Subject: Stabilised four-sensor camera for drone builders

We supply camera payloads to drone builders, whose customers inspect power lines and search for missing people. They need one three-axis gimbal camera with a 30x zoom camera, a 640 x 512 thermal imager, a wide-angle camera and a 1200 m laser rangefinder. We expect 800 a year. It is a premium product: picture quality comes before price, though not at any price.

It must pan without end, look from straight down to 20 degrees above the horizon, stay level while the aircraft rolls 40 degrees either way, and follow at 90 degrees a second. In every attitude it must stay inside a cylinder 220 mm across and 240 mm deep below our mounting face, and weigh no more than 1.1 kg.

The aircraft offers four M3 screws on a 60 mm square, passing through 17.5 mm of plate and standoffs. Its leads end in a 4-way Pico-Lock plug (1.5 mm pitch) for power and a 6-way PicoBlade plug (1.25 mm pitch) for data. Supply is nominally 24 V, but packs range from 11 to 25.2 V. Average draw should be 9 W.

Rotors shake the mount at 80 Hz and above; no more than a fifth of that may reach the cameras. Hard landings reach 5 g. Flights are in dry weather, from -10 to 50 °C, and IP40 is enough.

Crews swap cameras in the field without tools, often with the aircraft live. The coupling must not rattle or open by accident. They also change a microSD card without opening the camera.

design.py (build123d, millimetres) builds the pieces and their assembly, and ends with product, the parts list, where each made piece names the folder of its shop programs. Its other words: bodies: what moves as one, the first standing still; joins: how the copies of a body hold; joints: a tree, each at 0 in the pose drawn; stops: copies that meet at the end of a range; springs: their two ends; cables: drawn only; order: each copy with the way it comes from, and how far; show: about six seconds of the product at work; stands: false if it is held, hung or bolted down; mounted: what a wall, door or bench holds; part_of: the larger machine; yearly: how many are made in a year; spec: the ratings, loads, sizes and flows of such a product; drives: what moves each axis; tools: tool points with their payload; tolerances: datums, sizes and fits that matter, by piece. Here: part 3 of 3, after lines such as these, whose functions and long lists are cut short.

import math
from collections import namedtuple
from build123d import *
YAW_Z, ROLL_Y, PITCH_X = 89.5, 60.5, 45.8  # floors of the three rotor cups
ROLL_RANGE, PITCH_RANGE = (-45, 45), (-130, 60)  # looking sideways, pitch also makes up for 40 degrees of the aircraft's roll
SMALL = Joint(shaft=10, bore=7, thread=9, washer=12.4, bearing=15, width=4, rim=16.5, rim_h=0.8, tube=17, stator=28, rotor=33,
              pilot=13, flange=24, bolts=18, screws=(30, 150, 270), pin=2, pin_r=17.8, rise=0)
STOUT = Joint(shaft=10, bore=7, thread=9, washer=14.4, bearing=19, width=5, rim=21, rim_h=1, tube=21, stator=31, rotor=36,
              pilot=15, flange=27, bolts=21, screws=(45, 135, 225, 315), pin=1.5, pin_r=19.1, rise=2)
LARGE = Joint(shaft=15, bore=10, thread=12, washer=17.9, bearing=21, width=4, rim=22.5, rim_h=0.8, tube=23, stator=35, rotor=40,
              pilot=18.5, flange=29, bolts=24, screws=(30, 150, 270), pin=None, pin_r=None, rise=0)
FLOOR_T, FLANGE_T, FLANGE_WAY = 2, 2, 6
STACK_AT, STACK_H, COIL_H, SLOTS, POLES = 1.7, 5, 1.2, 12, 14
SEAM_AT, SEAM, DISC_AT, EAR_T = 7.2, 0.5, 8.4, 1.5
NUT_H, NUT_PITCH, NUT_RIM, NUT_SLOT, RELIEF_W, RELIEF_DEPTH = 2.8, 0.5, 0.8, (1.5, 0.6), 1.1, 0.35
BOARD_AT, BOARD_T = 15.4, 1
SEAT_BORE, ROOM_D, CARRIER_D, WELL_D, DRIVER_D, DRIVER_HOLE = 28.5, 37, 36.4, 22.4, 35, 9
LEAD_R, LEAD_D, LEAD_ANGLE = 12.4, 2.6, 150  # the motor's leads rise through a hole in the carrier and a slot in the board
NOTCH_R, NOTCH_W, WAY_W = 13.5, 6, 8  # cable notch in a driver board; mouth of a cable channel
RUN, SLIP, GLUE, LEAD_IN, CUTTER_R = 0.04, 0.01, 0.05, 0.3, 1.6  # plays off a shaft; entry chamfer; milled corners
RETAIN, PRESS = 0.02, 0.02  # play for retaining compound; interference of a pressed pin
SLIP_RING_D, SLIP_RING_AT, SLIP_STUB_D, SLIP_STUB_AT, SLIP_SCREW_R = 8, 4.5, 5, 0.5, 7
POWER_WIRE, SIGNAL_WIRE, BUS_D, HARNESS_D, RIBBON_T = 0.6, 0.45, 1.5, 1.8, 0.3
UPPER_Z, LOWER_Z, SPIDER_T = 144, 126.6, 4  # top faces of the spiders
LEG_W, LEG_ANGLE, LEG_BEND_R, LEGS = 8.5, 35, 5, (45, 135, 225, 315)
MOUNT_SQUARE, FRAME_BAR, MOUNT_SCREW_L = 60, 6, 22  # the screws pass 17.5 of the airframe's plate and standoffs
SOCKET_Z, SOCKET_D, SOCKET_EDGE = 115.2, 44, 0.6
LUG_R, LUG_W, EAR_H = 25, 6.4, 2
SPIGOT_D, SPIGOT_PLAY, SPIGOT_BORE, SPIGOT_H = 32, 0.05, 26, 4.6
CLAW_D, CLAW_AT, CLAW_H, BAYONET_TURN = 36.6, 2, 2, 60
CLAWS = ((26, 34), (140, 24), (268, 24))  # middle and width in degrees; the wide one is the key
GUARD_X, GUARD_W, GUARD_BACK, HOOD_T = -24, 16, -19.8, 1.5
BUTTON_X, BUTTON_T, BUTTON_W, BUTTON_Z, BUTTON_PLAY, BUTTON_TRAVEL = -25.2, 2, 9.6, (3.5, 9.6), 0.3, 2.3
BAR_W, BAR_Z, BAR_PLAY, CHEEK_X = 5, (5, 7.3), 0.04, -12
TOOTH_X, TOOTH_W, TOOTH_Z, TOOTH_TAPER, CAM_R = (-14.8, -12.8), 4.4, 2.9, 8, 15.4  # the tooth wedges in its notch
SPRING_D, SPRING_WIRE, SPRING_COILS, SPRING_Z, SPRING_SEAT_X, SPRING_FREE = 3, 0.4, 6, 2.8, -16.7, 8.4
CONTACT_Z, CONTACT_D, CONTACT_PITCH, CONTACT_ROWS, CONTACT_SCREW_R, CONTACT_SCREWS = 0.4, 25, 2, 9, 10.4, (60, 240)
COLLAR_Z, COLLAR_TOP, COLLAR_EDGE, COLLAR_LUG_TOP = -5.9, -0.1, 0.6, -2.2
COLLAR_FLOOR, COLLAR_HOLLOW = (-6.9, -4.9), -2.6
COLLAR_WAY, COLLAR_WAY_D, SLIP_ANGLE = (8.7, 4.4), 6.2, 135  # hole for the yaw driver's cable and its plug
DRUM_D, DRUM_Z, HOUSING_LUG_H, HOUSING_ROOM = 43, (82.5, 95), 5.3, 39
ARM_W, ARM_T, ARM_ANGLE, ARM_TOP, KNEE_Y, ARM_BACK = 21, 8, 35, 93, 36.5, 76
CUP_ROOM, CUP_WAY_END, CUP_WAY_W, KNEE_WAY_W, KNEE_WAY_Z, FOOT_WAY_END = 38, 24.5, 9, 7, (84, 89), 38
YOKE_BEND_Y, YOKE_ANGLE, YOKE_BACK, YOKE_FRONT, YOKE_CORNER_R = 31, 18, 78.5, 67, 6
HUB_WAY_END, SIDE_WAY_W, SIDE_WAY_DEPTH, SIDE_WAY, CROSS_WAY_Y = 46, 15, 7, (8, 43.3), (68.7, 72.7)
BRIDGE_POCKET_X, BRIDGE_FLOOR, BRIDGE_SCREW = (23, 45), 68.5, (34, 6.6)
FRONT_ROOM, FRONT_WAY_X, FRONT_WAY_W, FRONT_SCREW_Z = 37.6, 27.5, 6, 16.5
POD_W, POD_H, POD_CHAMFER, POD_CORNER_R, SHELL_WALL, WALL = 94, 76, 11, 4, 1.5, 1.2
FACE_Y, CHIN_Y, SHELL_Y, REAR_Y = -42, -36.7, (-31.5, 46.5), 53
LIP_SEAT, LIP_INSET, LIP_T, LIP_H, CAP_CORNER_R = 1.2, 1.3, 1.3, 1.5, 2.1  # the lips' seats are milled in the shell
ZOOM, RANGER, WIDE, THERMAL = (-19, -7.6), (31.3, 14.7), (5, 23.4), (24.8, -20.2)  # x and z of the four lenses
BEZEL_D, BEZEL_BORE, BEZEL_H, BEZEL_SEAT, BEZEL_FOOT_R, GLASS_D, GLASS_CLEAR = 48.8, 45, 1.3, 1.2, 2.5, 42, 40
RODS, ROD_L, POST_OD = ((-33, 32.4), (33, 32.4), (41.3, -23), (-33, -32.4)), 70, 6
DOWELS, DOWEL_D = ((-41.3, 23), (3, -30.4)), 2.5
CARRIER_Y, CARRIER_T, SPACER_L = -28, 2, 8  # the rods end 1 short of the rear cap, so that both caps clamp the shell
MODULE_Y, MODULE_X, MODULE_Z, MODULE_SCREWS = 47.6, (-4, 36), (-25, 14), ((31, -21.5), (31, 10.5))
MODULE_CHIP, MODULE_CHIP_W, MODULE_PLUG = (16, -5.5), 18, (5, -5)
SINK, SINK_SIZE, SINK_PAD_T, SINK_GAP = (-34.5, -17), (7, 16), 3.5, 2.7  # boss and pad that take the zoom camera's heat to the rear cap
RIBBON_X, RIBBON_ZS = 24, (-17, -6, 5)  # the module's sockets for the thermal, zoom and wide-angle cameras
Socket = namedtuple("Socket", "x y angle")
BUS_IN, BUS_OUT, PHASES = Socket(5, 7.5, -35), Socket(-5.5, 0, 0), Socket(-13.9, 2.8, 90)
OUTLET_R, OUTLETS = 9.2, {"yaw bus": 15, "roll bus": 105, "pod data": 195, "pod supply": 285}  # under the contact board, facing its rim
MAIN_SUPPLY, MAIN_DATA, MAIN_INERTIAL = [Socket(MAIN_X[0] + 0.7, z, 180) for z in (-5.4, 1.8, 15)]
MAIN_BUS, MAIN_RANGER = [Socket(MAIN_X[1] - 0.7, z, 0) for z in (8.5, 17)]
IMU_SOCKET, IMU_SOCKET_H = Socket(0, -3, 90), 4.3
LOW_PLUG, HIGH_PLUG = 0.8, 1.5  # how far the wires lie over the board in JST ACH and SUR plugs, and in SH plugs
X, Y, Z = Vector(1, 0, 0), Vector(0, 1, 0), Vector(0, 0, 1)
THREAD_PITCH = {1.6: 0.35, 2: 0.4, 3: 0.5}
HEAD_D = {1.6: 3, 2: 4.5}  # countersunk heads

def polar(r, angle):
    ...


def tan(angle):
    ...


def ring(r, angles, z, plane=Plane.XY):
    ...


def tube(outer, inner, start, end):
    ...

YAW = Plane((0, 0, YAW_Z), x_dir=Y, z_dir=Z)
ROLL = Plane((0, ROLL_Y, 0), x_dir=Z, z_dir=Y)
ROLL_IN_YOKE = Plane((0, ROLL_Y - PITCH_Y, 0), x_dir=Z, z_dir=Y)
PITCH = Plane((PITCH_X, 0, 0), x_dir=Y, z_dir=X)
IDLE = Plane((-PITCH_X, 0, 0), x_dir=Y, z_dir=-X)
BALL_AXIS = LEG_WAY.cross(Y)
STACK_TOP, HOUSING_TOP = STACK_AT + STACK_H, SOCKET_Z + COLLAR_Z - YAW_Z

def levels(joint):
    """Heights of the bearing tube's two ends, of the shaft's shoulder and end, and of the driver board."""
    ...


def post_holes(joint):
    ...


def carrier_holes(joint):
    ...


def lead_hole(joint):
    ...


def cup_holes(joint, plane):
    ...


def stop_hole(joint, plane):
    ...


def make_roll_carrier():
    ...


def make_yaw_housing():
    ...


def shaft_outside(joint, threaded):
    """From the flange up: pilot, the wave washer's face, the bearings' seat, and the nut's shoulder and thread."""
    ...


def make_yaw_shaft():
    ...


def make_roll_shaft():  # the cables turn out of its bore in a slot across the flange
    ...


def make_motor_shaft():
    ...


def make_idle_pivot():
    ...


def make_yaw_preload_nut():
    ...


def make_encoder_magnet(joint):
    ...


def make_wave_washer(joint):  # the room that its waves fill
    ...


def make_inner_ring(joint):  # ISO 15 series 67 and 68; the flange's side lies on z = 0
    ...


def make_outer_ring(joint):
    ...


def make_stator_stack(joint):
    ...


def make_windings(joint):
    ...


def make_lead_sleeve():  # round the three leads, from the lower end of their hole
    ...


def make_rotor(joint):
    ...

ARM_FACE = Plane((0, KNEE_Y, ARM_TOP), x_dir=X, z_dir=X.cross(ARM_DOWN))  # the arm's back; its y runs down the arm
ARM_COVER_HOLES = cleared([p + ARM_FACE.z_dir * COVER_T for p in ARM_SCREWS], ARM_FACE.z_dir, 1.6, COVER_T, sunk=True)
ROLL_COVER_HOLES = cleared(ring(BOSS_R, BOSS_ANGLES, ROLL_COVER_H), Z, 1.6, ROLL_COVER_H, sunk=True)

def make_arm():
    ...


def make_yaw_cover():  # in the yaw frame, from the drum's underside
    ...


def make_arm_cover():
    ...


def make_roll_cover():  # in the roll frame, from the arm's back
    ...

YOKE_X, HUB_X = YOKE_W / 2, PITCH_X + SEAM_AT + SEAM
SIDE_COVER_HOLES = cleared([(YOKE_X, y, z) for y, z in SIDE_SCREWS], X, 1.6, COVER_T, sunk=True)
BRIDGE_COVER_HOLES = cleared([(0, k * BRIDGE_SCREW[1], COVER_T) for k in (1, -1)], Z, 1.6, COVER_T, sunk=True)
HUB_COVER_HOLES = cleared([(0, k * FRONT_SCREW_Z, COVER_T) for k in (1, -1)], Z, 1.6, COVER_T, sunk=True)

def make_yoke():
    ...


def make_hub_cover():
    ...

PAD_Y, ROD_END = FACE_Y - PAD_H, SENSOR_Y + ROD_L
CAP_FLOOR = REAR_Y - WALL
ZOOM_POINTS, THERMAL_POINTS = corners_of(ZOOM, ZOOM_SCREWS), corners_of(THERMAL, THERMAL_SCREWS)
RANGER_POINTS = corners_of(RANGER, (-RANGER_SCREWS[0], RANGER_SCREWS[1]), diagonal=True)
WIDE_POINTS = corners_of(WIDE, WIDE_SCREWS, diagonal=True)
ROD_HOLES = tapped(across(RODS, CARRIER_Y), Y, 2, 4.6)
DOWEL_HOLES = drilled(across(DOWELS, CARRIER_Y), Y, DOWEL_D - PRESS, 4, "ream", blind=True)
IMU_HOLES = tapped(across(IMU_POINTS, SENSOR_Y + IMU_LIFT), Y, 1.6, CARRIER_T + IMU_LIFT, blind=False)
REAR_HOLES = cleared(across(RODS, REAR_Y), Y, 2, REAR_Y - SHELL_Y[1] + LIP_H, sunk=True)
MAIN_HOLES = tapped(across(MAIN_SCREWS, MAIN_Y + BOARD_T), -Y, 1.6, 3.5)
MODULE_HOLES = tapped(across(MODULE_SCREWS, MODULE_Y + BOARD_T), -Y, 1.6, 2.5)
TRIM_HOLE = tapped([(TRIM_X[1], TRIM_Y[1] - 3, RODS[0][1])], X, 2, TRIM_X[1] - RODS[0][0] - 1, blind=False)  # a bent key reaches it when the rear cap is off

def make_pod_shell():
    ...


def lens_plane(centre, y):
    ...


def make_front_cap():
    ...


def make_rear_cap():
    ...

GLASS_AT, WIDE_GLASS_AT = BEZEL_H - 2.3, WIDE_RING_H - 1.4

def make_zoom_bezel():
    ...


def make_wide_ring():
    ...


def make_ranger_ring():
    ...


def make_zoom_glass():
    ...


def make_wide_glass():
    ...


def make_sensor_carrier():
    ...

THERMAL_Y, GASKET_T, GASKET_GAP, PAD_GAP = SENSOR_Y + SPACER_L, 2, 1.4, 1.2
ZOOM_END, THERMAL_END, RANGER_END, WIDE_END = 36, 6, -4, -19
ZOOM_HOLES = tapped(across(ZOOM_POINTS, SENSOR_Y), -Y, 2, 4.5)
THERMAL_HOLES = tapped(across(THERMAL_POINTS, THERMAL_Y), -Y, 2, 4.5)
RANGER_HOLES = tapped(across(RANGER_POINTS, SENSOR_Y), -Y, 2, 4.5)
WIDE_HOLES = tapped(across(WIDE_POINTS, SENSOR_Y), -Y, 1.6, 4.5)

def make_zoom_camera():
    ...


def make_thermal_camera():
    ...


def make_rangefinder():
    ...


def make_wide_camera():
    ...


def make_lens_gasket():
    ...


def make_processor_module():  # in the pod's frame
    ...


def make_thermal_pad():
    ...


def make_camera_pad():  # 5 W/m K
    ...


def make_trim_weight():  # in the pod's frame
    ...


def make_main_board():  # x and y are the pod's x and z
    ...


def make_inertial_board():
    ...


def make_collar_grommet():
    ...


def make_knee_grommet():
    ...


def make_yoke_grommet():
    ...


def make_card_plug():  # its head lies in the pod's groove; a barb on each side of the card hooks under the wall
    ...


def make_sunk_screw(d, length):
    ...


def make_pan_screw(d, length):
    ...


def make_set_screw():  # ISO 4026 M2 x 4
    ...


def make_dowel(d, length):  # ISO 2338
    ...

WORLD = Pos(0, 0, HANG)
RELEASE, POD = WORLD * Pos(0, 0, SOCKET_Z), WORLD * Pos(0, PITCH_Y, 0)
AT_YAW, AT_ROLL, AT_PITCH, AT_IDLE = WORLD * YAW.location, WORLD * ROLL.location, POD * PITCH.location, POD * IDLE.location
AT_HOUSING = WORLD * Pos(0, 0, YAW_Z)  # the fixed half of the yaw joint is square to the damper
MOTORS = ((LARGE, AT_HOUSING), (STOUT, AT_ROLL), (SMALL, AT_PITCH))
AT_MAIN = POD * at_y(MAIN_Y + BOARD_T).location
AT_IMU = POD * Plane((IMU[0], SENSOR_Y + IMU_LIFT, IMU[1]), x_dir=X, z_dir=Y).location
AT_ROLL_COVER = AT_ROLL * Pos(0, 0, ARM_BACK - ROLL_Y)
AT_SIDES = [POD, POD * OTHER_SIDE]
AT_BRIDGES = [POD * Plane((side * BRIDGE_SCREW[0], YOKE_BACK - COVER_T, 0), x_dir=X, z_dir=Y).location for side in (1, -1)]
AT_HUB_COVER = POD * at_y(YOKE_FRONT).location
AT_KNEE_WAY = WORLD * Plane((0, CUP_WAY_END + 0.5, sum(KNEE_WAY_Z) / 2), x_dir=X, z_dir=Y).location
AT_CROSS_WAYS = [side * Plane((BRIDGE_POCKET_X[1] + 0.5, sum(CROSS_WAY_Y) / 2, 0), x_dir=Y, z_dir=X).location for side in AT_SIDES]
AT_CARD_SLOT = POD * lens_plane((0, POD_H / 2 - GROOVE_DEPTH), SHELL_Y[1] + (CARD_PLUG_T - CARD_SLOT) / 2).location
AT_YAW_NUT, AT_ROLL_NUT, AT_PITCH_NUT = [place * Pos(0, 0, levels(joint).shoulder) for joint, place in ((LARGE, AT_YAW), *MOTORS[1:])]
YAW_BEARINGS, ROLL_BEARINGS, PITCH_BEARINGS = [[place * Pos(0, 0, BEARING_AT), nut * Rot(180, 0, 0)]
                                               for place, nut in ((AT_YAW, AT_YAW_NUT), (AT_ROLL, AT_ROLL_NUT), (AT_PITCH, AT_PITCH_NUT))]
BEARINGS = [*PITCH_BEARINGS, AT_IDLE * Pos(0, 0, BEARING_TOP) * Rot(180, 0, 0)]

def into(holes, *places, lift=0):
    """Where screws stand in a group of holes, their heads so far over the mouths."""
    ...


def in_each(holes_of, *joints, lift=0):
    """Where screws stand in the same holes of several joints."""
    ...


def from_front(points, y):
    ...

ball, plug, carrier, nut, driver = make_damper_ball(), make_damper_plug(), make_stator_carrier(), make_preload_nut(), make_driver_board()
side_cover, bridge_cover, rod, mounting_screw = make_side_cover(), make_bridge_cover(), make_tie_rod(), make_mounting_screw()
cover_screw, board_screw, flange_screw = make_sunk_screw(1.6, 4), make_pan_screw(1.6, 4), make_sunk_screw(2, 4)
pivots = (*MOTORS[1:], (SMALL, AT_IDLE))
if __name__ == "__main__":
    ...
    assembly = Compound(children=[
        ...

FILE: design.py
        RELEASE * Pos(*COLLAR_WAY, COLLAR_FLOOR[0]) * make_collar_grommet(),  # Collar grommet-1
        AT_HOUSING * make_yaw_housing(),  # Yaw housing-1
        AT_HOUSING * make_stator_stack(LARGE),  # Yaw stator-1
        AT_HOUSING * make_windings(LARGE),  # Yaw windings-1
        AT_YAW * make_rotor(LARGE),  # Yaw rotor-1
        *[place * make_outer_ring(LARGE) for place in YAW_BEARINGS],  # Yaw bearing outer ring
        *[place * make_inner_ring(LARGE) for place in YAW_BEARINGS],  # Yaw bearing inner ring
        AT_YAW * make_yaw_shaft(),  # Yaw shaft-1
        AT_YAW * make_wave_washer(LARGE),  # Yaw wave washer-1
        AT_YAW_NUT * make_yaw_preload_nut(),  # Yaw preload nut-1
        AT_YAW_NUT * make_encoder_magnet(LARGE),  # Yaw encoder magnet-1
        WORLD * make_arm(),  # Arm-1
        AT_KNEE_WAY * make_knee_grommet(),  # Knee grommet-1
        AT_YAW * Pos(0, 0, DRUM_Z[0] - YAW_Z) * make_yaw_cover(),  # Yaw cover-1
        WORLD * make_arm_cover(),  # Arm cover-1
        *[place * cover_screw for place in into(ARM_COVER_HOLES, WORLD)],  # Arm cover screw
        AT_ROLL_COVER * make_roll_cover(),  # Roll cover-1
        *[place * make_sunk_screw(1.6, 10) for place in into(ROLL_COVER_HOLES, AT_ROLL_COVER)],  # Roll cover screw
        AT_ROLL * make_roll_carrier(),  # Roll carrier-1
        AT_ROLL * make_stator_stack(STOUT),  # Roll stator-1
        AT_ROLL * make_windings(STOUT),  # Roll windings-1
        AT_ROLL * make_rotor(STOUT),  # Roll rotor-1
        *[place * make_outer_ring(STOUT) for place in ROLL_BEARINGS],  # Roll bearing outer ring
        *[place * make_inner_ring(STOUT) for place in ROLL_BEARINGS],  # Roll bearing inner ring
        AT_ROLL * make_roll_shaft(),  # Roll shaft-1
        AT_ROLL * make_wave_washer(STOUT),  # Roll wave washer-1
        into(stop_hole(STOUT, Plane.XY), AT_ROLL, lift=-6)[0] * make_dowel(STOUT.pin, 6),  # Roll stop pin-1
        *[place * carrier for place in (AT_PITCH, AT_IDLE)],  # Stator carrier
        *[place * cover_screw for place in in_each(carrier_holes, *pivots)],  # Carrier screw
        AT_PITCH * make_stator_stack(SMALL),  # Stator-1
        AT_PITCH * make_windings(SMALL),  # Windings-1
        *[place * make_lead_sleeve() for joint, at in MOTORS for place in into(lead_hole(joint), at, lift=-lead_hole(joint).depth)],  # Lead sleeve
        AT_PITCH * make_rotor(SMALL),  # Rotor-1
        *[place * make_outer_ring(SMALL) for place in BEARINGS],  # Bearing outer ring
        *[place * make_inner_ring(SMALL) for place in BEARINGS],  # Bearing inner ring
        AT_PITCH * make_motor_shaft(),  # Motor shaft-1
        AT_IDLE * make_idle_pivot(),  # Idle pivot-1

        *[place * flange_screw for place in in_each(lambda joint: cup_holes(joint, Plane.XY), (LARGE, AT_YAW), *pivots)],  # Flange screw
        AT_PITCH * make_wave_washer(SMALL),  # Wave washer-1
        *[place * nut for place in (AT_ROLL_NUT, AT_PITCH_NUT)],  # Preload nut
        *[place * make_encoder_magnet(SMALL) for place in (AT_ROLL_NUT, AT_PITCH_NUT)],  # Encoder magnet
        into(stop_hole(SMALL, Plane.XY), AT_IDLE, lift=-4)[0] * make_dowel(SMALL.pin, 4),  # Stop pin-1
        *[place * Pos(0, 0, levels(joint).board) * driver for joint, place in MOTORS],  # Driver board
        *[place * board_screw for place in in_each(post_holes, *MOTORS, lift=BOARD_T)],  # Driver board screw
        POD * make_yoke(),  # Yoke-1
        *[place * make_yoke_grommet() for place in AT_CROSS_WAYS],  # Yoke grommet
        *[place * side_cover for place in AT_SIDES],  # Side cover
        *[place * cover_screw for place in into(SIDE_COVER_HOLES, *AT_SIDES)],  # Side cover screw
        *[place * bridge_cover for place in AT_BRIDGES],  # Bridge cover
        *[place * cover_screw for place in into(BRIDGE_COVER_HOLES, *AT_BRIDGES)],  # Bridge cover screw
        AT_HUB_COVER * make_hub_cover(),  # Hub cover-1
        *[place * cover_screw for place in into(HUB_COVER_HOLES, AT_HUB_COVER)],  # Hub cover screw
        POD * make_pod_shell(),  # Pod shell-1
        POD * make_front_cap(),  # Front cap-1
        POD * lens_plane(ZOOM, FACE_Y - BEZEL_SEAT).location * make_zoom_bezel(),  # Zoom bezel-1
        POD * lens_plane(ZOOM, FACE_Y - BEZEL_SEAT - GLASS_AT).location * make_zoom_glass(),  # Zoom glass-1
        POD * lens_plane(WIDE, PAD_Y).location * make_wide_ring(),  # Wide-angle ring-1
        POD * lens_plane(WIDE, PAD_Y - WIDE_GLASS_AT - 1).location * make_wide_glass(),  # Wide-angle glass-1
        POD * lens_plane(RANGER, PAD_Y).location * make_ranger_ring(),  # Rangefinder ring-1
        POD * lens_plane(THERMAL, CHIN_Y + WALL + GASKET_T).location * make_lens_gasket(),  # Lens gasket-1
        *[place * make_dowel(DOWEL_D, 6) for place in into(DOWEL_HOLES, POD, lift=-DOWEL_HOLES.depth)],  # Carrier dowel
        POD * make_sensor_carrier(),  # Sensor carrier-1
        POD * make_zoom_camera(),  # Zoom camera-1
        POD * make_thermal_camera(),  # Thermal camera-1
        POD * make_rangefinder(),  # Rangefinder-1
        POD * make_wide_camera(),  # Wide-angle camera-1
        *[place * make_pan_screw(2, 6) for place in from_front(ZOOM_POINTS + RANGER_POINTS, CARRIER_Y)],  # Sensor screw
        *[place * tube(4, 2.2, 0, SPACER_L) for place in from_front(THERMAL_POINTS, THERMAL_Y)],  # Thermal spacer
        *[place * make_pan_screw(2, 14) for place in from_front(THERMAL_POINTS, CARRIER_Y)],  # Thermal camera screw
        *[place * make_pan_screw(1.6, 6) for place in from_front(WIDE_POINTS, CARRIER_Y)],  # Wide-angle camera screw
        AT_IMU * make_inertial_board(),  # Inertial board-1
        *[place * board_screw for place in into(IMU_HOLES, POD, lift=BOARD_T)],  # Inertial board screw
        *[place * rod for place in into(ROD_HOLES, POD, lift=CARRIER_T)],  # Tie rod
        POD * make_rear_cap(),  # Rear cap-1
        *[place * make_sunk_screw(2, 12) for place in into(REAR_HOLES, POD)],  # Rear cap screw
        AT_MAIN * make_main_board(),  # Main board-1
        *[place * board_screw for place in into(MAIN_HOLES, POD, lift=BOARD_T)],  # Main board screw
        POD * make_processor_module(),  # Processor module-1
        *[place * make_pan_screw(1.6, 3) for place in into(MODULE_HOLES, POD, lift=BOARD_T)],  # Module screw
        POD * lens_plane(MODULE_CHIP, CAP_FLOOR).location * make_thermal_pad(),  # Thermal pad-1
        POD * lens_plane(SINK, ZOOM_END + SINK_GAP).location * make_camera_pad(),  # Camera pad-1
        AT_CARD_SLOT * make_card_plug(),  # Card plug-1
        POD * make_trim_weight(),  # Trim weight-1
        into(TRIM_HOLE, POD)[0] * make_set_screw(),  # Trim weight screw-1
    ])


# ================================================================ product
def copies(name, first, last):
    return [f"{name}-{n}" for n in range(first, last + 1)]


def made(name, material, finish, **more):
    return {name: {"folder": name.lower().replace(" ", "_").replace("-", "_"), "material": material, "finish": finish, **more}}


def unit(name, sold_as, material, finish, grams, **more):
    return {name: {"bought": sold_as, "material": material, "finish": finish, "grams": grams, **more}}


def thread(d, start, end, male=False, pitch=None):
    return {"male": male, "d": d, "pitch": pitch or THREAD_PITCH[d], "from": list(start), "to": list(end)}


def threads(holes):
    return [thread(holes.d, p, p - holes.out * holes.depth) for p in holes.at]


def standard(sold_as, *names, finish="blackened steel"):
    return {name: {"bought": sold_as, "finish": finish} for name in names}


def small_sunk(length, *names):
    sold_as = f"countersunk socket screw M1.6x{length}, A2, with locking patch"
    male = thread(1.6, (0, 0, (1.6 - HEAD_D[1.6]) / 2), (0, 0, -length), male=True)
    return {name: {"bought": sold_as, "material": "stainless steel 304", "finish": "stainless steel", "threads": [male]} for name in names}


def nut_thread(joint, male):
    start, end = (levels(joint).shoulder + RELIEF_W, levels(joint).end) if male else (0, NUT_H)
    return [thread(joint.thread, (0, 0, start), (0, 0, end), male, NUT_PITCH)]


GREY, COVER_GREY, BLACK, RUBBER, OUTDOORS = "#3a3a3d anodised", "#48484b anodised", "#1c1c1e plastic", "#2c2c2d rubber", "#222224 zinc flake"
AL, AL_HARD, AL_SHEET, STAINLESS = "aluminium 6061-T6", "aluminium 7075-T6", "aluminium 5052-H32", "stainless steel 303"
YAW_MOTOR = "frameless brushless gimbal motor 3505, outer rotor, 12 slots 14 poles, 13 ohm, 24 V, 0.06 N m at 0.6 A"
ROLL_MOTOR = "frameless brushless gimbal motor 3105, outer rotor, 12 slots 14 poles, 10.5 ohm, 24 V, 0.04 N m at 0.6 A"
MOTOR = "frameless brushless gimbal motor 2805, outer rotor, 12 slots 14 poles, 13 ohm, 24 V, 0.04 N m at 0.6 A"
YAW_BEARING, ROLL_BEARING, BEARING = [f"flanged ball bearing {size}" for size in ("F6702ZZ 15 x 21 x 4", "F6800ZZ 10 x 19 x 5", "F6700ZZ 10 x 15 x 4")]
SLIP_RING = "capsule slip ring 8 mm, 12 ways, 2 A, 100 Mbit/s"
PIECES = {
    **made("Upper spider", AL_SHEET, GREY), **made("Lower spider", AL_SHEET, GREY), **made("Damper ball", "silicone", RUBBER),
    **made("Damper plug", "acetal (POM)", "#2c2c2d plastic"),
    **made("Release socket", AL, GREY), **made("Release latch", AL_HARD, GREY), **made("Latch spring", "stainless steel 304", "stainless steel"),
    **made("Connector cap", AL, GREY), **made("Release collar", AL, GREY), **made("Yaw housing", AL, GREY),
    **made("Arm", AL_HARD, GREY), **made("Yaw cover", AL, GREY), **made("Arm cover", AL_SHEET, GREY), **made("Roll cover", AL, GREY),
    **made("Yoke", AL_HARD, GREY), **made("Side cover", AL_SHEET, COVER_GREY), **made("Bridge cover", AL_SHEET, GREY), **made("Hub cover", AL_SHEET, GREY),
    **made("Roll carrier", AL, "aluminium"), **made("Stator carrier", AL, "aluminium"), **made("Idle pivot", AL_HARD, "aluminium"),
    **made("Yaw shaft", AL_HARD, "aluminium", threads=nut_thread(LARGE, True)),
    **made("Roll shaft", AL_HARD, "aluminium", threads=nut_thread(STOUT, True)),
    **made("Motor shaft", AL_HARD, "aluminium", threads=nut_thread(SMALL, True)),
    **made("Yaw preload nut", STAINLESS, "stainless steel", threads=nut_thread(LARGE, False)),
    **made("Preload nut", STAINLESS, "stainless steel", threads=nut_thread(SMALL, False)),
    **made("Pod shell", "aluminium 6063-T6", GREY), **made("Front cap", AL, GREY), **made("Rear cap", AL, GREY),
    **made("Zoom bezel", AL, GREY), **made("Wide-angle ring", AL, GREY), **made("Rangefinder ring", AL, GREY),
    **made("Sensor carrier", AL, "aluminium"), **made("Trim weight", "brass C360", "brass"),
    **made("Lens gasket", "foam", "black foam"), **made("Thermal pad", "silicone", "blue rubber"), **made("Camera pad", "silicone", "blue rubber"),
    **{name: piece for kind in ("Collar grommet", "Knee grommet", "Yoke grommet", "Slip ring bush", "Card plug") for name, piece in made(kind, "silicone", RUBBER).items()},
    **{name: piece for kind in ("Socket", "Contact", "Driver", "Main", "Inertial") for name, piece in made(f"{kind} board", "FR4", "green").items()},
    **unit("Yaw stator", YAW_MOTOR, "laminated silicon steel", "steel", 11), **unit("Yaw windings", YAW_MOTOR, "copper", "copper", 8),
    **unit("Yaw rotor", YAW_MOTOR, "steel ring with neodymium magnets", "nickel", 11),
    **unit("Roll stator", ROLL_MOTOR, "laminated silicon steel", "steel", 9), **unit("Roll windings", ROLL_MOTOR, "copper", "copper", 6),
    **unit("Roll rotor", ROLL_MOTOR, "steel ring with neodymium magnets", "nickel", 10),
    **unit("Stator", MOTOR, "laminated silicon steel", "steel", 8), **unit("Windings", MOTOR, "copper", "copper", 6),
    **unit("Rotor", MOTOR, "steel ring with neodymium magnets", "nickel", 9),
    **unit("Yaw bearing outer ring", YAW_BEARING, "bearing steel", "ground steel", 2.2), **unit("Yaw bearing inner ring", YAW_BEARING, "bearing steel", "ground steel", 1.5),
    **unit("Roll bearing outer ring", ROLL_BEARING, "bearing steel", "ground steel", 3.8), **unit("Roll bearing inner ring", ROLL_BEARING, "bearing steel", "ground steel", 2.3),
    **unit("Bearing outer ring", BEARING, "bearing steel", "ground steel", 1.3), **unit("Bearing inner ring", BEARING, "bearing steel", "ground steel", 0.8),
    **unit("Yaw wave washer", "wave spring washer 15.1 x 17.9 x 0.3, three waves, free height 1.1, 16 N at 0.7", "spring steel", "bright steel", 0.2, flexible=True),
    **unit("Roll wave washer", "wave spring washer 10.1 x 14.4 x 0.2, three waves, free height 1.1, 21 N at 0.7", "spring steel", "bright steel", 0.1, flexible=True),
    **unit("Wave washer", "wave spring washer 10.1 x 12.4 x 0.2, three waves, free height 1.1, 13 N at 0.7", "spring steel", "bright steel", 0.1, flexible=True),
    **unit("Bayonet spring", "wave spring with gap 37.4 x 41.2 x 0.5, four waves, free height 2.5, 60 N at 1.3", "stainless spring steel 301", "stainless steel", 0.9, flexible=True),
    **unit("Yaw encoder magnet", "encoder ring magnet 22.5 x 14 x 2, N42, magnetised across", "neodymium", "nickel", 3.7),
    **unit("Encoder magnet", "encoder ring magnet 20.5 x 11 x 2, N42, magnetised across", "neodymium", "nickel", 3.5),
    **unit("Lead sleeve", "silicone sleeving 2 x 2.8, cut to 4", "silicone", RUBBER, 0.01),
    **unit("Slip ring body", SLIP_RING, "PBT-GF30", BLACK, 2), **unit("Slip ring rotor", SLIP_RING, "PBT-GF30", "gold", 1),
    **unit("Spring contacts", "spring contact connector 2 x 9, 2 pitch, rolling ball tips, 2 A a pin, free height 12.4, stroke 1.4", "brass", "gold", 2),
    **unit("Zoom camera", "30x zoom camera block, 8 MP, 4.8 to 149 mm, 5 V 2.5 W", "PC", BLACK, 105, threads=threads(ZOOM_HOLES)),
    **unit("Thermal camera", "thermal camera core 640 x 512 with 19 mm germanium lens, 5 V 1 W", "aluminium", "#2a2a2e paint", 33, threads=threads(THERMAL_HOLES)),
    **unit("Rangefinder", "laser rangefinder module 905 nm, 1200 m, 5 V 1 W", "aluminium", BLACK, 20, threads=threads(RANGER_HOLES)),
    **unit("Wide-angle camera", "wide-angle camera module, 4 MP, 88 degrees, 5 V 0.4 W", "PC", BLACK, 5, threads=threads(WIDE_HOLES)),
    **unit("Processor module", "video processor module 40 x 39, H.265, Ethernet, 5 V 3 W", "FR4", "green", 9),
    **unit("Zoom glass", "coated dome window 42 mm", "glass", "#24101a glass", 4.5), **unit("Wide-angle glass", "coated dome window 10.4 mm", "glass", "#24101a glass", 0.2),
    **unit("Thermal spacer", "round spacer M2 x 8, bore 2.2, outside 4, aluminium", "aluminium", "aluminium", 0.2),
    **unit("Tie rod", "male-female hexagon standoff M2 x 70 + 6, 4 across flats, aluminium", "aluminium", "aluminium", 2.6,
           threads=[thread(2, (0, 0, 0), (0, 0, -6), male=True), thread(2, (0, 0, ROD_L), (0, 0, ROD_L - 6))]),
    **unit("Mounting washer", "small washer ISO 7092 M3, 3.2 x 6 x 0.5", "steel", OUTDOORS, 0.1),
    **unit("Safety cord", "stainless steel cord 1 mm, 7 x 7, with a pressed M2 eye at each end, 36 between their centres", "stainless steel 304", "stainless steel", 0.4, flexible=True),
    **unit("Socket screw", "button head socket screw M2x6, 10.9, with locking patch", "steel", OUTDOORS, 0.2, threads=[thread(2, (0, 0, 0), (0, 0, -SPIDER_T - EAR_H), male=True)]),
    # Screws that come without a locking patch get thread lock
    **standard("ISO4017 M3x22", "Mounting screw", finish=OUTDOORS),
    **standard("ISO7045 M2x5", "Safety cord screw", finish=OUTDOORS),
    **standard("ISO10642 M2x8", "Lug screw", finish=OUTDOORS), **standard("ISO10642 M2x12", "Rear cap screw", finish=OUTDOORS),
    **standard("ISO10642 M2x4", "Flange screw"),
    **standard("ISO7045 M1.6x4", "Socket board screw", "Contact board screw", "Driver board screw", "Inertial board screw", "Main board screw"),
    **standard("ISO7045 M1.6x3", "Slip ring screw", "Module screw"), **standard("ISO7045 M1.6x6", "Wide-angle camera screw"),
    **standard("ISO4026 M2x4", "Trim weight screw"), **standard("ISO7045 M2x6", "Sensor screw"), **standard("ISO7045 M2x14", "Thermal camera screw"),
    **standard("ISO2338 1.5x6", "Roll stop pin", finish="steel"), **standard("ISO2338 2x4", "Stop pin", finish="steel"),
    **standard("ISO2338 2.5x6", "Carrier dowel", finish="steel"),
    **small_sunk(4, "Cap screw", "Arm cover screw", "Carrier screw", "Side cover screw", "Bridge cover screw", "Hub cover screw"), **small_sunk(10, "Roll cover screw"),
}


def on(d, height, plane=Plane.XY, angle=90):
    """A point on a round piece or seat."""
    return list(ring(d / 2, [angle], height, plane)[0])


def fit(at, size, **more):
    return {"at": at, "size": size, **more}


def level(at, band=0.03):
    return {"at": at, "place": band}


def limits(datums, *features):
    return {"general": "ISO 2768-mK", "datums": datums, "features": list(features)}


def shaft_limits(joint, threaded=True):
    """The washer's face and the nut's shoulder set the preload."""
    pilot_at, seat = on(joint.pilot - RUN, -FLOOR_T / 2), shaft_outside(joint, threaded)[5][0]
    faces = [level(on(seat + 1, 0)), level(on(joint.thread + 0.3, levels(joint).shoulder))] * threaded
    return limits([on(joint.flange - 1, -FLOOR_T, angle=0), pilot_at], fit(pilot_at, "h7"), fit(on(seat, 3), "h6", position=0.02, ra=0.8), *faces)


def tube_limits(joint):
    at = levels(joint)
    return [fit(on(joint.bearing + RETAIN, 3), "H7", position=0.03, ra=0.8), fit(on(joint.tube - GLUE, 3), "h8", position=0.05),
            level(on(joint.bearing + 1, at.tube)), level(on(joint.bearing + 1, at.seat))]


def carrier_limits(joint):
    seat = levels(joint).seat
    return limits([on(CARRIER_D - 3, seat, angle=0), on(SEAT_BORE - RUN, seat - 1)], fit(on(SEAT_BORE - RUN, seat - 1), "h7"), *tube_limits(joint))


def cup_limits(joint, plane):
    return [fit(on(joint.pilot, -FLOOR_T / 2, plane), "H8"), fit(on(joint.rotor + GLUE, 3, plane), "H8", position=0.06)]


def register(plane, **more):
    return fit(on(SEAT_BORE, SEAM_AT + 2, plane), "H8", **more)


TOLERANCES = {
    "Yaw shaft": shaft_limits(LARGE), "Roll shaft": shaft_limits(STOUT), "Motor shaft": shaft_limits(SMALL), "Idle pivot": shaft_limits(SMALL, threaded=False),
    "Roll carrier": carrier_limits(STOUT), "Stator carrier": carrier_limits(SMALL),
    "Yaw housing": limits([on(DRUM_D - 2, HOUSING_TOP), on(HOUSING_ROOM, HOUSING_TOP - 0.5)], fit(on(HOUSING_ROOM, HOUSING_TOP - 0.5), "H8"), *tube_limits(LARGE)),
    "Arm": limits([on(LARGE.flange - 1, -FLOOR_T, YAW), on(LARGE.pilot, -FLOOR_T / 2, YAW)], *cup_limits(LARGE, YAW), register(ROLL)),
    "Yoke": limits([on(STOUT.flange - 1, -FLOOR_T, ROLL_IN_YOKE), on(STOUT.pilot, -FLOOR_T / 2, ROLL_IN_YOKE)], *cup_limits(STOUT, ROLL_IN_YOKE),
                   register(PITCH, position=0.05), register(IDLE, position=0.05)),
    "Pod shell": limits([on(SMALL.flange - 1, -FLOOR_T, PITCH), on(SMALL.pilot, -FLOOR_T / 2, PITCH)], *cup_limits(SMALL, PITCH),
                        fit(on(SMALL.pilot, -FLOOR_T / 2, IDLE), "H8", position=0.05),
                        *[level([POD_W / 2 - LIP_SEAT + 0.4, y, 0], 0.1) for y in SHELL_Y]),
    "Release socket": limits([on(SOCKET_D - 4, 0), on(SPIGOT_D + SPIGOT_PLAY, 1, angle=180)], fit(on(SPIGOT_D + SPIGOT_PLAY, 1, angle=180), "H8"),
                             *[level(on(CLAW_D - 2, CLAW_AT, angle=middle), 0.05) for middle, _ in CLAWS],
                             *[level([TOOTH_X[0], side * (BAR_W + BAR_PLAY) / 2, BAR_Z[0] + 1], 0.02) for side in (1, -1)]),
    "Release collar": limits([on(DRUM_D - 2, COLLAR_Z), on(HOUSING_ROOM - RUN, COLLAR_Z - 0.4)], fit(on(HOUSING_ROOM - RUN, COLLAR_Z - 0.4), "h8"),
                             fit(on(SPIGOT_D, 1), "h8", position=0.05), *[level(on(CLAW_D - 2, CLAW_AT, angle=middle), 0.05) for middle, _ in CLAWS]),
    "Release latch": limits([[GUARD_BACK, 0, BAR_Z[0]], [GUARD_BACK, BAR_W / 2, BAR_Z[0] + 1]], level([GUARD_BACK, -BAR_W / 2, BAR_Z[0] + 1], 0.02)),
}


# ---------------------------------------------------------------- what moves as one
def one(*names):
    return [f"{name}-1" for name in names]


def bearing(n, kind="Bearing"):
    return [f"{kind} outer ring-{n}", f"{kind} inner ring-{n}"]


def driver_parts(n):
    """The board of the yaw (1), roll (2) or pitch (3) motor, with its screws and the sleeve of its leads."""
    return [f"Driver board-{n}", *copies("Driver board screw", 2 * n - 1, 2 * n), f"Lead sleeve-{n}"]


SENSORS = one("Zoom camera", "Thermal camera", "Rangefinder", "Wide-angle camera")
BODIES = {
    "mount": one("Upper spider"),
    "latch": one("Release latch"),
    "arm": [*one("Arm", "Yaw rotor", "Yaw shaft", "Yaw wave washer", "Yaw preload nut", "Yaw encoder magnet", "Slip ring rotor", "Slip ring bush", "Knee grommet",
                 "Yaw cover", "Arm cover", "Roll cover", "Roll stop pin", "Roll carrier", "Roll stator", "Roll windings"),
            *copies("Yaw bearing inner ring", 1, 2), *copies("Flange screw", 1, 3), *copies("Arm cover screw", 1, 4), *copies("Roll cover screw", 1, 2),
            *copies("Carrier screw", 1, 3), *copies("Roll bearing outer ring", 1, 2), *driver_parts(2)],
    "yoke": [*one("Yoke", "Hub cover", "Roll rotor", "Roll shaft", "Roll wave washer", "Preload nut", "Encoder magnet", "Stator", "Windings", "Stop pin"),
             *copies("Flange screw", 4, 7), *copies("Roll bearing inner ring", 1, 2), *copies("Stator carrier", 1, 2), *copies("Carrier screw", 4, 9),
             *copies("Bearing outer ring", 1, 3), *driver_parts(3), *copies("Yoke grommet", 1, 2),
             *copies("Side cover", 1, 2), *copies("Side cover screw", 1, 8), *copies("Bridge cover", 1, 2), *copies("Bridge cover screw", 1, 4), *copies("Hub cover screw", 1, 2)],
    "pod": [*one("Pod shell", "Front cap", "Rear cap", "Zoom bezel", "Zoom glass", "Wide-angle ring", "Wide-angle glass", "Rangefinder ring", "Lens gasket", "Sensor carrier",
                 "Inertial board", "Main board", "Processor module", "Thermal pad", "Camera pad", "Card plug", "Trim weight", "Trim weight screw",
                 "Idle pivot", "Rotor", "Motor shaft", "Wave washer"),
            *SENSORS, "Preload nut-2", "Encoder magnet-2", *copies("Bearing inner ring", 1, 3), *copies("Flange screw", 8, 13),
            *copies("Carrier dowel", 1, 2), *copies("Sensor screw", 1, 6), *copies("Thermal spacer", 1, 4), *copies("Thermal camera screw", 1, 4),
            *copies("Wide-angle camera screw", 1, 2), *copies("Inertial board screw", 1, 2), *copies("Tie rod", 1, 4), *copies("Rear cap screw", 1, 4),
            *copies("Main board screw", 1, 4), *copies("Module screw", 1, 2)],
}
# "glue" is epoxy, but for thread lock, adhesive backing, retaining compound, and a bead on the yaw cover that peels off for service
GLUED = [("Yaw stator-1", "Yaw housing-1"), ("Roll stator-1", "Roll carrier-1"), ("Stator-1", "Stator carrier-1"),
         ("Yaw rotor-1", "Arm-1"), ("Roll rotor-1", "Yoke-1"), ("Rotor-1", "Pod shell-1"),
         ("Yaw encoder magnet-1", "Yaw preload nut-1"), ("Encoder magnet-1", "Preload nut-1"), ("Encoder magnet-2", "Preload nut-2"),
         ("Yaw cover-1", "Arm-1"), ("Zoom glass-1", "Zoom bezel-1"), ("Wide-angle glass-1", "Wide-angle ring-1"),
         ("Yaw preload nut-1", "Yaw shaft-1"), ("Preload nut-1", "Roll shaft-1"), ("Preload nut-2", "Motor shaft-1"),  # thread lock
         ("Lens gasket-1", "Front cap-1"), ("Thermal pad-1", "Rear cap-1"), ("Camera pad-1", "Rear cap-1"),  # these are self-adhesive
         *[(lens_ring, "Front cap-1") for lens_ring in one("Zoom bezel", "Wide-angle ring", "Rangefinder ring")]]
# The compound on the inner rings cures under the wave washer's preload, which leaves each joint without play; the idle bearing floats on its pivot
RETAINED = [*[(f"{kind} {side} ring-{n}", f"{seat}-1") for n in (1, 2)
              for kind, *seats in (("Yaw bearing", "Yaw housing", "Yaw shaft"), ("Roll bearing", "Roll carrier", "Roll shaft"), ("Bearing", "Stator carrier", "Motor shaft"))
              for side, seat in zip(("outer", "inner"), seats)],
            ("Bearing outer ring-3", "Stator carrier-2"), ("Roll stop pin-1", "Arm-1"), ("Stop pin-1", "Yoke-1")]
# Only the dowels are a press fit; the rest is silicone that is squeezed into its hole or stretched over its plug
PRESSED = [*[(dowel, "Front cap-1") for dowel in copies("Carrier dowel", 1, 2)], *[(grommet, "Yoke-1") for grommet in copies("Yoke grommet", 1, 2)],
           ("Collar grommet-1", "Release collar-1"), ("Knee grommet-1", "Arm-1"),
           ("Slip ring bush-1", "Yaw shaft-1"), ("Slip ring rotor-1", "Slip ring bush-1"), *zip(copies("Damper plug", 1, 4), copies("Damper ball", 1, 4)),
           *zip(copies("Lead sleeve", 1, 3), one("Yaw housing", "Roll carrier", "Stator carrier"))]


# ---------------------------------------------------------------- cables
def spot(place, *point):
    return Plane(place).from_local_coords(point)


def along(body, place, *points):
    return [(body, spot(place, *point)) for point in points]


def cable(d, finish, *course):
    """A cable over the corners of its course, each rounded to a little over three diameters."""
    bodies, points = zip(*course)
    ways = [(end - start).normalized() for start, end in zip(points, points[1:])]
    through = [(bodies[0], points[0], ways[0])]
    for body, corner, before, after in zip(bodies[1:], points[1:], ways, ways[1:]):
        setback = max(3.3 * d, 1.5) * tan(before.get_angle(after) / 2)
        through += [(body, corner - before * setback, before), (body, corner + after * setback, after)]
    through.append((bodies[-1], points[-1], ways[-1]))
    return {"d": d, "finish": finish, "through": [[body, list(point), list(way)] for body, point, way in through]}


def mouth(socket, height, out=0):
    return Vector(socket.x, socket.y, height) + Vector(polar(out, socket.angle))


OVER_DRIVER, OVER_ROLL_DRIVER = [levels(joint).board + BOARD_T + LOW_PLUG for joint in (SMALL, STOUT)]
IN_FLANGE, UNDER_FLANGE, CHANNEL_RUN, FOOT_RUN = -4.5, -6, 1.3, 2.3
AT_CONTACTS = RELEASE * Pos(0, 0, CONTACT_Z)
LOOP_LOW, LOOP_HIGH, LOOP_R = COLLAR_FLOOR[1] + 0.4 - CONTACT_Z, -2.3, SPIGOT_BORE / 2 - 0.6


def outlet(name):
    return Socket(*polar(OUTLET_R, OUTLETS[name]), OUTLETS[name])


def round_the_collar(name, r, end):
    """From a plug under the contact board down the collar's wall and along it: the slack that lets the board be plugged outside."""
    start = OUTLETS[name]
    steps = round(abs(end - start) / 30)
    return along("mount", AT_CONTACTS, mouth(outlet(name), -LOW_PLUG), (*polar(LOOP_R, start), -LOW_PLUG), (*polar(LOOP_R, start), LOOP_LOW),
                 *[(*polar(r, start + (end - start) * (k + 1) / steps), LOOP_LOW) for k in range(steps)])


def to_slip_ring(name, d, r, end):
    return cable(d, "grey plastic", *round_the_collar(name, r, end),
                 *along("mount", AT_CONTACTS, (*polar(6, end), LOOP_HIGH), (*polar(1.5, end), LOOP_HIGH), (*polar(1.5, end), COLLAR_FLOOR[1] + 1 - CONTACT_Z)))


def down_the_arm(side):
    """From the slip ring under the yaw cup, through the knee, down the arm's back and up the roll driver's notch."""
    knee_z, foot_y = sum(KNEE_WAY_Z) / 2, ARM_BACK - FOOT_RUN
    run = ARM_FACE.from_local_coords((0, 0, -CHANNEL_RUN))
    return [*along("arm", AT_YAW, (0, -side, SLIP_STUB_AT), (0, -side, UNDER_FLANGE), (15, -side, UNDER_FLANGE), (CUP_WAY_END - 1, -side, knee_z - YAW_Z)),
            *along("arm", WORLD, (side, run.Y + (run.Z - knee_z) * tan(ARM_ANGLE), knee_z), (side, foot_y, run.Z - (foot_y - run.Y) / tan(ARM_ANGLE))),
            *along("arm", AT_ROLL, (NOTCH_R + 6.5, side, foot_y - ROLL_Y), (NOTCH_R + 2.1, side, OVER_ROLL_DRIVER + 0.3))]


def round_the_yoke(side):
    """Down the roll shaft, out through its flange, through the bridge and along one side to its hub."""
    front, back, x = ROLL_IN_YOKE.origin.Y + IN_FLANGE, sum(CROSS_WAY_Y) / 2, PITCH_X + OVER_DRIVER + 1
    bend = YOKE_BEND_Y - (YOKE_X - x) * tan(YOKE_ANGLE / 2)
    return along("yoke", POD, (side / 2, front, side), (side * (BRIDGE_POCKET_X[0] - 3), front, 0), (side * (FRONT_WAY_X + 2.5), back, 0),
                 (side * (x - (back - bend) * tan(YOKE_ANGLE)), back, 0), (side * x, bend, 0))


def into_main(socket, height, out):
    return along("pod", AT_MAIN, mouth(socket, BOARD_T + height, out), mouth(socket, BOARD_T + height))


def phase_leads(body, joint, place):
    """Three leads from the windings, straight up through the carrier and the board's slot, to the plug on top of it."""
    leads, height = [], levels(joint).board + BOARD_T + LOW_PLUG
    for side, colour in ((-1, "red"), (0, "yellow"), (1, "blue")):
        x, y = polar(lead_hole(joint).at[0].project_to_plane(Plane.XY).length - POWER_WIRE * side, LEAD_ANGLE)
        leads.append(cable(POWER_WIRE, f"{colour} plastic", *along(body, place, (x, y, STACK_TOP + COIL_H), (x, y, height), mouth(PHASES, height) + X * 1.2 * side)))
    return leads


def ribbon(z, side, *course):
    end = Vector(RIBBON_X + side * 2.5, MODULE_Y - 0.8, z)
    return cable(RIBBON_T, "#b06a1c plastic", *along("pod", POD, *course, end + X * side * 4, end))


def folded(z, *corners):
    return [(x, y, z) for x, y in corners]


# ---------------------------------------------------------------- order of assembly
def put(what, way=None, travel=30, **more):
    step = {"put": [what] if isinstance(what, str) else what, **more}
    return {**step, "from": list(way), "travel": travel} if way else step


def group(name, first, *steps):
    return {"group": name, "steps": [put(first), *steps]}


def wound_stator(name, seat, stator, sleeve, axis, near_bearing, far_bearing):
    return group(name, seat, put(stator, -axis), put(sleeve, axis), put(near_bearing, -axis), put(far_bearing, axis))


def close_joint(n, axis):
    """Nut, magnet and driver of the roll (1) or pitch (2) joint."""
    return [put(f"{name}-{n}", axis) for name in ("Preload nut", "Encoder magnet")] + [
        put(f"Driver board-{n + 1}", axis), put(copies("Driver board screw", 2 * n + 1, 2 * n + 2), axis)]


def from_inside(shaft, axis):
    return put(shaft, path=[list(-axis * 22), list(-Y * 70)])


YAW_STEPS = [
    put("Arm-1"), put("Roll stop pin-1", Y), put("Yaw rotor-1", Z), put("Yaw shaft-1", -Z), put(copies("Flange screw", 1, 3), Z), put("Yaw wave washer-1", Z),
    wound_stator("yaw stator", "Yaw housing-1", one("Yaw stator", "Yaw windings"), "Lead sleeve-1", Z, bearing(1, "Yaw bearing"), bearing(2, "Yaw bearing")),
    put("@yaw stator", Z), *[put(copy, Z) for copy in one("Yaw preload nut", "Yaw encoder magnet", "Driver board")],
    put(copies("Driver board screw", 1, 2), Z), put("Release collar-1", Z), put(copies("Lug screw", 1, 4), Z),
    put(one("Slip ring body", "Slip ring rotor"), Z, 40), put(copies("Slip ring screw", 1, 2), Z), put("Slip ring bush-1", -Z, 12), put("Collar grommet-1", Z),
    put("Contact board-1", Z), put(copies("Contact board screw", 1, 2), Z), put("Bayonet spring-1", Z),
]
ROLL_STEPS = [  # the stator is larger than the carrier's register, and goes on from the front, before the near bearing's flange bars its way
    group("roll carrier", "Roll carrier-1", put("Lead sleeve-2", Y), put(bearing(2, "Roll bearing"), Y)),
    put("@roll carrier", Y), put(copies("Carrier screw", 1, 3), Y), put(one("Roll stator", "Roll windings"), -Y), put(bearing(1, "Roll bearing"), -Y),
    group("yoke", "Yoke-1", put("Roll rotor-1", Y), put("Roll shaft-1", -Y), put(copies("Flange screw", 4, 7), Y), put("Roll wave washer-1", Y)),
    put("@yoke", -Y), *close_joint(1, Y), put("Hub cover-1", -Y), put(copies("Hub cover screw", 1, 2), -Y),
]

PITCH_STEPS = [
    group("shell", "Pod shell-1", put("Rotor-1", X)), put("@shell", -Y, 80),
    from_inside("Motor shaft-1", X), put(copies("Flange screw", 8, 10), X), from_inside("Idle pivot-1", -X), put(copies("Flange screw", 11, 13), -X),
    put("Stop pin-1", -X), put("Wave washer-1", X),
    wound_stator("pitch stator", "Stator carrier-1", one("Stator", "Windings"), "Lead sleeve-3", X, bearing(1), bearing(2)),
    put("@pitch stator", X), put(copies("Carrier screw", 4, 6), X), *close_joint(2, X),
    group("idle carrier", "Stator carrier-2", put(bearing(3), -X)), put("@idle carrier", -X), put(copies("Carrier screw", 7, 9), -X),
]
POD_STEPS = [
    group("sensors", "Sensor carrier-1", put(one("Zoom camera", "Rangefinder", "Wide-angle camera"), Y), put(copies("Sensor screw", 1, 6), -Y),
          put(copies("Wide-angle camera screw", 1, 2), -Y), put(copies("Thermal spacer", 1, 4), Y), put("Thermal camera-1", Y),
          put(copies("Thermal camera screw", 1, 4), -Y), put("Inertial board-1", Y), put(copies("Inertial board screw", 1, 2), Y)),
    group("zoom window", "Zoom bezel-1", put("Zoom glass-1", Y)),
    group("front", "Front cap-1", put("@zoom window", -Y), put(one("Wide-angle ring", "Rangefinder ring"), -Y), put("Wide-angle glass-1", -Y),
          put(copies("Carrier dowel", 1, 2), Y), put("Lens gasket-1", Y), put("@sensors", Y), put("Tie rod-1", Y),
          put("Trim weight-1", Y, 40), put("Trim weight screw-1", X), put(copies("Tie rod", 2, 4), Y)),
    put("@front", -Y, 90), put("Card plug-1", Y, 10),  # the rear cap shuts the plug's anchor in
    # The seven leads are plugged with the pod pitched down and the rear cap beside its open end; their loops fold in as it closes
    group("rear", "Rear cap-1", put(one("Thermal pad", "Camera pad"), -Y), put("Processor module-1", -Y),
          put(copies("Module screw", 1, 2), -Y), put("Main board-1", -Y), put(copies("Main board screw", 1, 4), -Y)),
    put("@rear", path=[list(Y * 10), list(-Z * 90)]), put(copies("Rear cap screw", 1, 4), Y),
]
COVER_STEPS = [
    put("Knee grommet-1", Y), put("Yoke grommet-1", X), put("Yoke grommet-2", -X),
    put("Side cover-1", X), put(copies("Side cover screw", 1, 4), X), put("Side cover-2", -X), put(copies("Side cover screw", 5, 8), -X),
    put(copies("Bridge cover", 1, 2), Y), put(copies("Bridge cover screw", 1, 4), Y), put("Roll cover-1", Y), put(copies("Roll cover screw", 1, 2), Y),
    put("Arm cover-1", ARM_FACE.z_dir), put(copies("Arm cover screw", 1, 4), ARM_FACE.z_dir), put("Yaw cover-1", -Z, 10),
]
DAMPER_STEPS = [
    put("Release socket-1", Z, turn={"at": [0, 0, 0], "axis": list(Z), "angle": BAYONET_TURN}), put("Latch spring-1", -X), put("Release latch-1", Z),
    group("connector", "Socket board-1", put("Spring contacts-1", -Z)),
    group("cap", "Connector cap-1", put("@connector", -Z), put(copies("Socket board screw", 1, 2), -Z)),
    put("@cap", Z), put(copies("Cap screw", 1, 2), Z), put("Lower spider-1", Z), put(copies("Socket screw", 1, 4), Z),
    put("Safety cord-1", Z), put("Safety cord-2", Z), put(copies("Safety cord screw", 1, 2), Z),
    *[put(f"Damper ball-{n}", BALL_AXIS.rotate(Axis.Z, angle)) for n, angle in enumerate(LEGS, 1)],
    *[put(f"Damper plug-{n}", path=[list(way.rotate(Axis.Z, angle)) for way in (-BALL_AXIS * 15, X * 60)]) for n, angle in enumerate(LEGS, 1)],
    put("Upper spider-1", Z, 40), *[put(f"Safety cord screw-{n}", path=[list(-Z * 6), list(Y * out)]) for n, out in ((3, 60), (4, -60))], put(copies("Mounting washer", 1, 4), Z), put(copies("Mounting screw", 1, 4), Z),
]

product = {
    "name": "Three-axis drone gimbal camera",
    "yearly": 800,
    "pieces": PIECES,
    "bodies": BODIES,
    "tolerances": TOLERANCES,
    "joins": [*[[*pair, "glue"] for pair in GLUED + RETAINED], *[[*pair, "press"] for pair in PRESSED], ["Spring contacts-1", "Socket board-1", "solder"]],
    # Roll and pitch have the controller's ranges; their stop pins meet the arcs' ends further out, at ROLL_STOPS and PITCH_STOPS
    "joints": [
        {"name": "yaw", "type": "hinge", "on": "mount", "moves": "arm", "at": list(AT_YAW.position), "axis": list(Z)},
        {"name": "roll", "type": "hinge", "on": "arm", "moves": "yoke", "at": list(AT_ROLL.position), "axis": list(Y), "range": list(ROLL_RANGE)},
        {"name": "pitch", "type": "hinge", "on": "yoke", "moves": "pod", "at": list(POD.position), "axis": list(-X), "range": list(PITCH_RANGE)},
        {"name": "release", "type": "slide", "on": "mount", "moves": "latch", "at": list(spot(RELEASE, TOOTH_X[0], 0, BAR_Z[0])), "axis": list(X), "range": [0, BUTTON_TRAVEL]},
    ],
    "stops": [{"joint": "release", "at": at, "between": one("Release latch", stop)} for at, stop in ((0, "Release collar"), (BUTTON_TRAVEL, "Release socket"))],
    "springs": [{"copy": "Latch spring-1", "from": ["mount", list(spot(RELEASE, SPRING_SEAT_X, 0, SPRING_Z))], "to": ["latch", list(spot(RELEASE, BUTTON_X + BUTTON_T, 0, SPRING_Z))]}],
    # Direct drives: rated at 0.6 A; the peak takes 1.2 A, which a supply of 14.4 V or more gives; at 11 V it is 1.5 times the rated torque
    "drives": [{"joint": "yaw", "by": one("Yaw stator", "Yaw rotor"), "rated": 0.06, "peak": 0.12, "speed": 100, "brake": False},
               {"joint": "roll", "by": one("Roll stator", "Roll rotor"), "rated": 0.04, "peak": 0.08, "speed": 100, "brake": False},
               {"joint": "pitch", "by": one("Stator", "Rotor"), "rated": 0.04, "peak": 0.08, "speed": 100, "brake": False}],
    "tools": [{"on": "Zoom glass-1", "at": list(spot(POD, ZOOM[0], FACE_Y - BEZEL_SEAT - GLASS_AT, ZOOM[1])), "payload_kg": 0}],  # the pod is its only load
    # Rails
    #   VIN   11 to 25.2 V, 3.6 A with all three motors at their peak (39 W) and the pod (10 W): aircraft, two 3 A contacts a pole, 5 A fuse and soft-start switch
    #         on the socket board, two 2 A spring pins a pole, then reverse-polarity transistor and suppressor on the contact board.
    #         The switch closes only in the last 4 degrees of the bayonet's turn, so the pins are dead while they are open or wipe
    #   +3V3  0.1 A from a converter on each driver board: its controller, encoder and CAN transceiver
    #   +5V   1.8 A from the main board's converter: processor module, the three cameras, the rangefinder and the next converter.
    #         Each camera and the rangefinder has a load switch of its own on the main board, which is off while the sensor is unused
    #   +3V3  0.2 A from the main board's second converter: attitude controller, card and inertial board
    # Loads; plugs (JST ACH) and slip ring ways on VIN bear 2 A
    #   Yaw motor and encoder     driver board 1; bus (VIN, ground, CAN) from the contact board, 1 A; three phase leads, 1.2 A peak
    #   Roll motor and encoder    driver board 2; bus from the slip ring, 1.9 A with the pitch motor's; three phase leads, 1.2 A peak
    #   Pitch motor and encoder   driver board 3; bus from driver board 2, and on to the main board; three phase leads, 1.2 A peak
    #   Main board                harness from the slip ring (VIN and ground, 0.9 A; Ethernet and serial), through the roll shaft and the idle pivot
    #   Cameras                   a ribbon each to the processor module; rangefinder and inertial board by a cable each to the main board
    # There is no brake, fan or stop button. Each driver reads its supply, a shunt and a thermistor, and switches off on stall, heat and low voltage;
    # a comparator cuts its bridge at 1.4 A.
    "cables": [
        to_slip_ring("roll bus", POWER_WIRE, LOOP_R, 165), to_slip_ring("pod data", SIGNAL_WIRE, LOOP_R - 1.8, 95), to_slip_ring("pod supply", POWER_WIRE, LOOP_R, 345),
        cable(POWER_WIRE, "black plastic", *round_the_collar("yaw bus", LOOP_R - 1.8, -15), *along("mount", AT_CONTACTS, (6, -1, LOOP_HIGH), (*COLLAR_WAY, LOOP_HIGH)),
              *along("mount", AT_HOUSING, (*COLLAR_WAY, OVER_DRIVER), mouth(BUS_IN, OVER_DRIVER))),
        cable(BUS_D, "black plastic", *down_the_arm(1), *along("arm", AT_ROLL, mouth(BUS_IN, OVER_ROLL_DRIVER))),
        cable(BUS_D, "black plastic", *along("arm", AT_ROLL, mouth(BUS_OUT, OVER_ROLL_DRIVER), (1, 1.4, OVER_ROLL_DRIVER)), *round_the_yoke(1),
              *along("yoke", AT_PITCH, mouth(BUS_IN, OVER_DRIVER, 12), mouth(BUS_IN, OVER_DRIVER))),
        cable(BUS_D, "black plastic", *along("yoke", AT_PITCH, mouth(BUS_OUT, OVER_DRIVER), (0, 0, OVER_DRIVER)),
              *along("pod", POD, (37, 0, 0), (37, 36, 0), (37, 36, 12), (37, 0, 12), (25.5, 0, 14)), *into_main(MAIN_BUS, LOW_PLUG, 12)),
        cable(HARNESS_D, "grey plastic", *down_the_arm(-1), *along("arm", AT_ROLL, (-1, -1, OVER_ROLL_DRIVER + 0.3)), *round_the_yoke(-1),
              *along("yoke", AT_IDLE, (0, 0, OVER_DRIVER + 1)),
              *along("pod", POD, (-40, 0, 0), (-40, -8, -25), (-40, 27, -25), (-40, 27, -12), (-40, 6, -12), (-40, 6, 1)), *into_main(MAIN_DATA, 1, 10.7)),
        cable(POWER_WIRE, "grey plastic", *along("pod", AT_MAIN, mouth(MAIN_DATA, BOARD_T + 1, 6)), *into_main(MAIN_SUPPLY, LOW_PLUG, 4)),
        *[lead for body, motor in zip(("mount", "arm", "yoke"), MOTORS) for lead in phase_leads(body, *motor)],
        # Each lead to the rear cap has a loop of 70 or more
        ribbon(RIBBON_ZS[0], 1, *folded(RIBBON_ZS[0], (23, THERMAL_END), (23, 43), (26.5, 43), (26.5, 8), (RIBBON_X + 6.5, 8))),
        ribbon(RIBBON_ZS[1], -1, *folded(RIBBON_ZS[1], (-8, ZOOM_END), (-8, 38.5), (4, 38.5), (4, 0), (10, 0), (10, 38.5), (RIBBON_X - 6.5, 38.5))),
        ribbon(RIBBON_ZS[2], 1, *folded(WIDE[1], (WIDE[0], WIDE_END), (WIDE[0], 30), (9, 30), (9, -10), (13, -10), (13, 4)),
               *folded(RIBBON_ZS[2], (13, 14), (RIBBON_X + 6.5, 14))),
        cable(1.1, "black plastic", *along("pod", POD, (RANGER[0], RANGER_END, 18), (RANGER[0], 36, 18), (RANGER[0], 36, 27), (RANGER[0], 0, 27), (20, 0, 23)),
              *into_main(MAIN_RANGER, HIGH_PLUG, 7)),
        cable(1.4, "black plastic", *along("pod", AT_IMU, mouth(IMU_SOCKET, BOARD_T + IMU_SOCKET_H), mouth(IMU_SOCKET, 58)),
              *along("pod", POD, (-8, 34, 27), (-8, -8, 24), (-36, -8, 16)), *into_main(MAIN_INERTIAL, HIGH_PLUG, 7)),
    ],
    # The cables are threaded with their plugs on as the joints close: the largest, 6.2 x 1.8, passes each bore. The damper is built aside and coupled last
    "order": [*YAW_STEPS, *ROLL_STEPS, *PITCH_STEPS, *POD_STEPS, *COVER_STEPS, *DAMPER_STEPS],
    "show": [{"move": {"yaw": -70, "pitch": -20}, "seconds": 1.2}, {"move": {"yaw": 40, "pitch": -85}, "seconds": 1.5},
             {"move": {"pitch": 20, "roll": 35}, "seconds": 1.2}, {"move": {"pitch": -10, "roll": -35}, "seconds": 1},
             {"move": {"yaw": 360, "pitch": 0, "roll": 0}, "seconds": 3.2}],
    "stands": False,
    "part_of": "drone",
    "mounted": [*one("Upper spider"), *copies("Mounting screw", 1, 4), *copies("Mounting washer", 1, 4)],  # the airframe goes under the screws' heads
    "spec": {"grams": 870, "size": [141, 140, None], "volts": 24, "watts": 9, "ip": 40, "celsius": [-10, 50],
             "mates": [["Upper spider-1", f"holes {MOUNT_SQUARE}"]]},
}
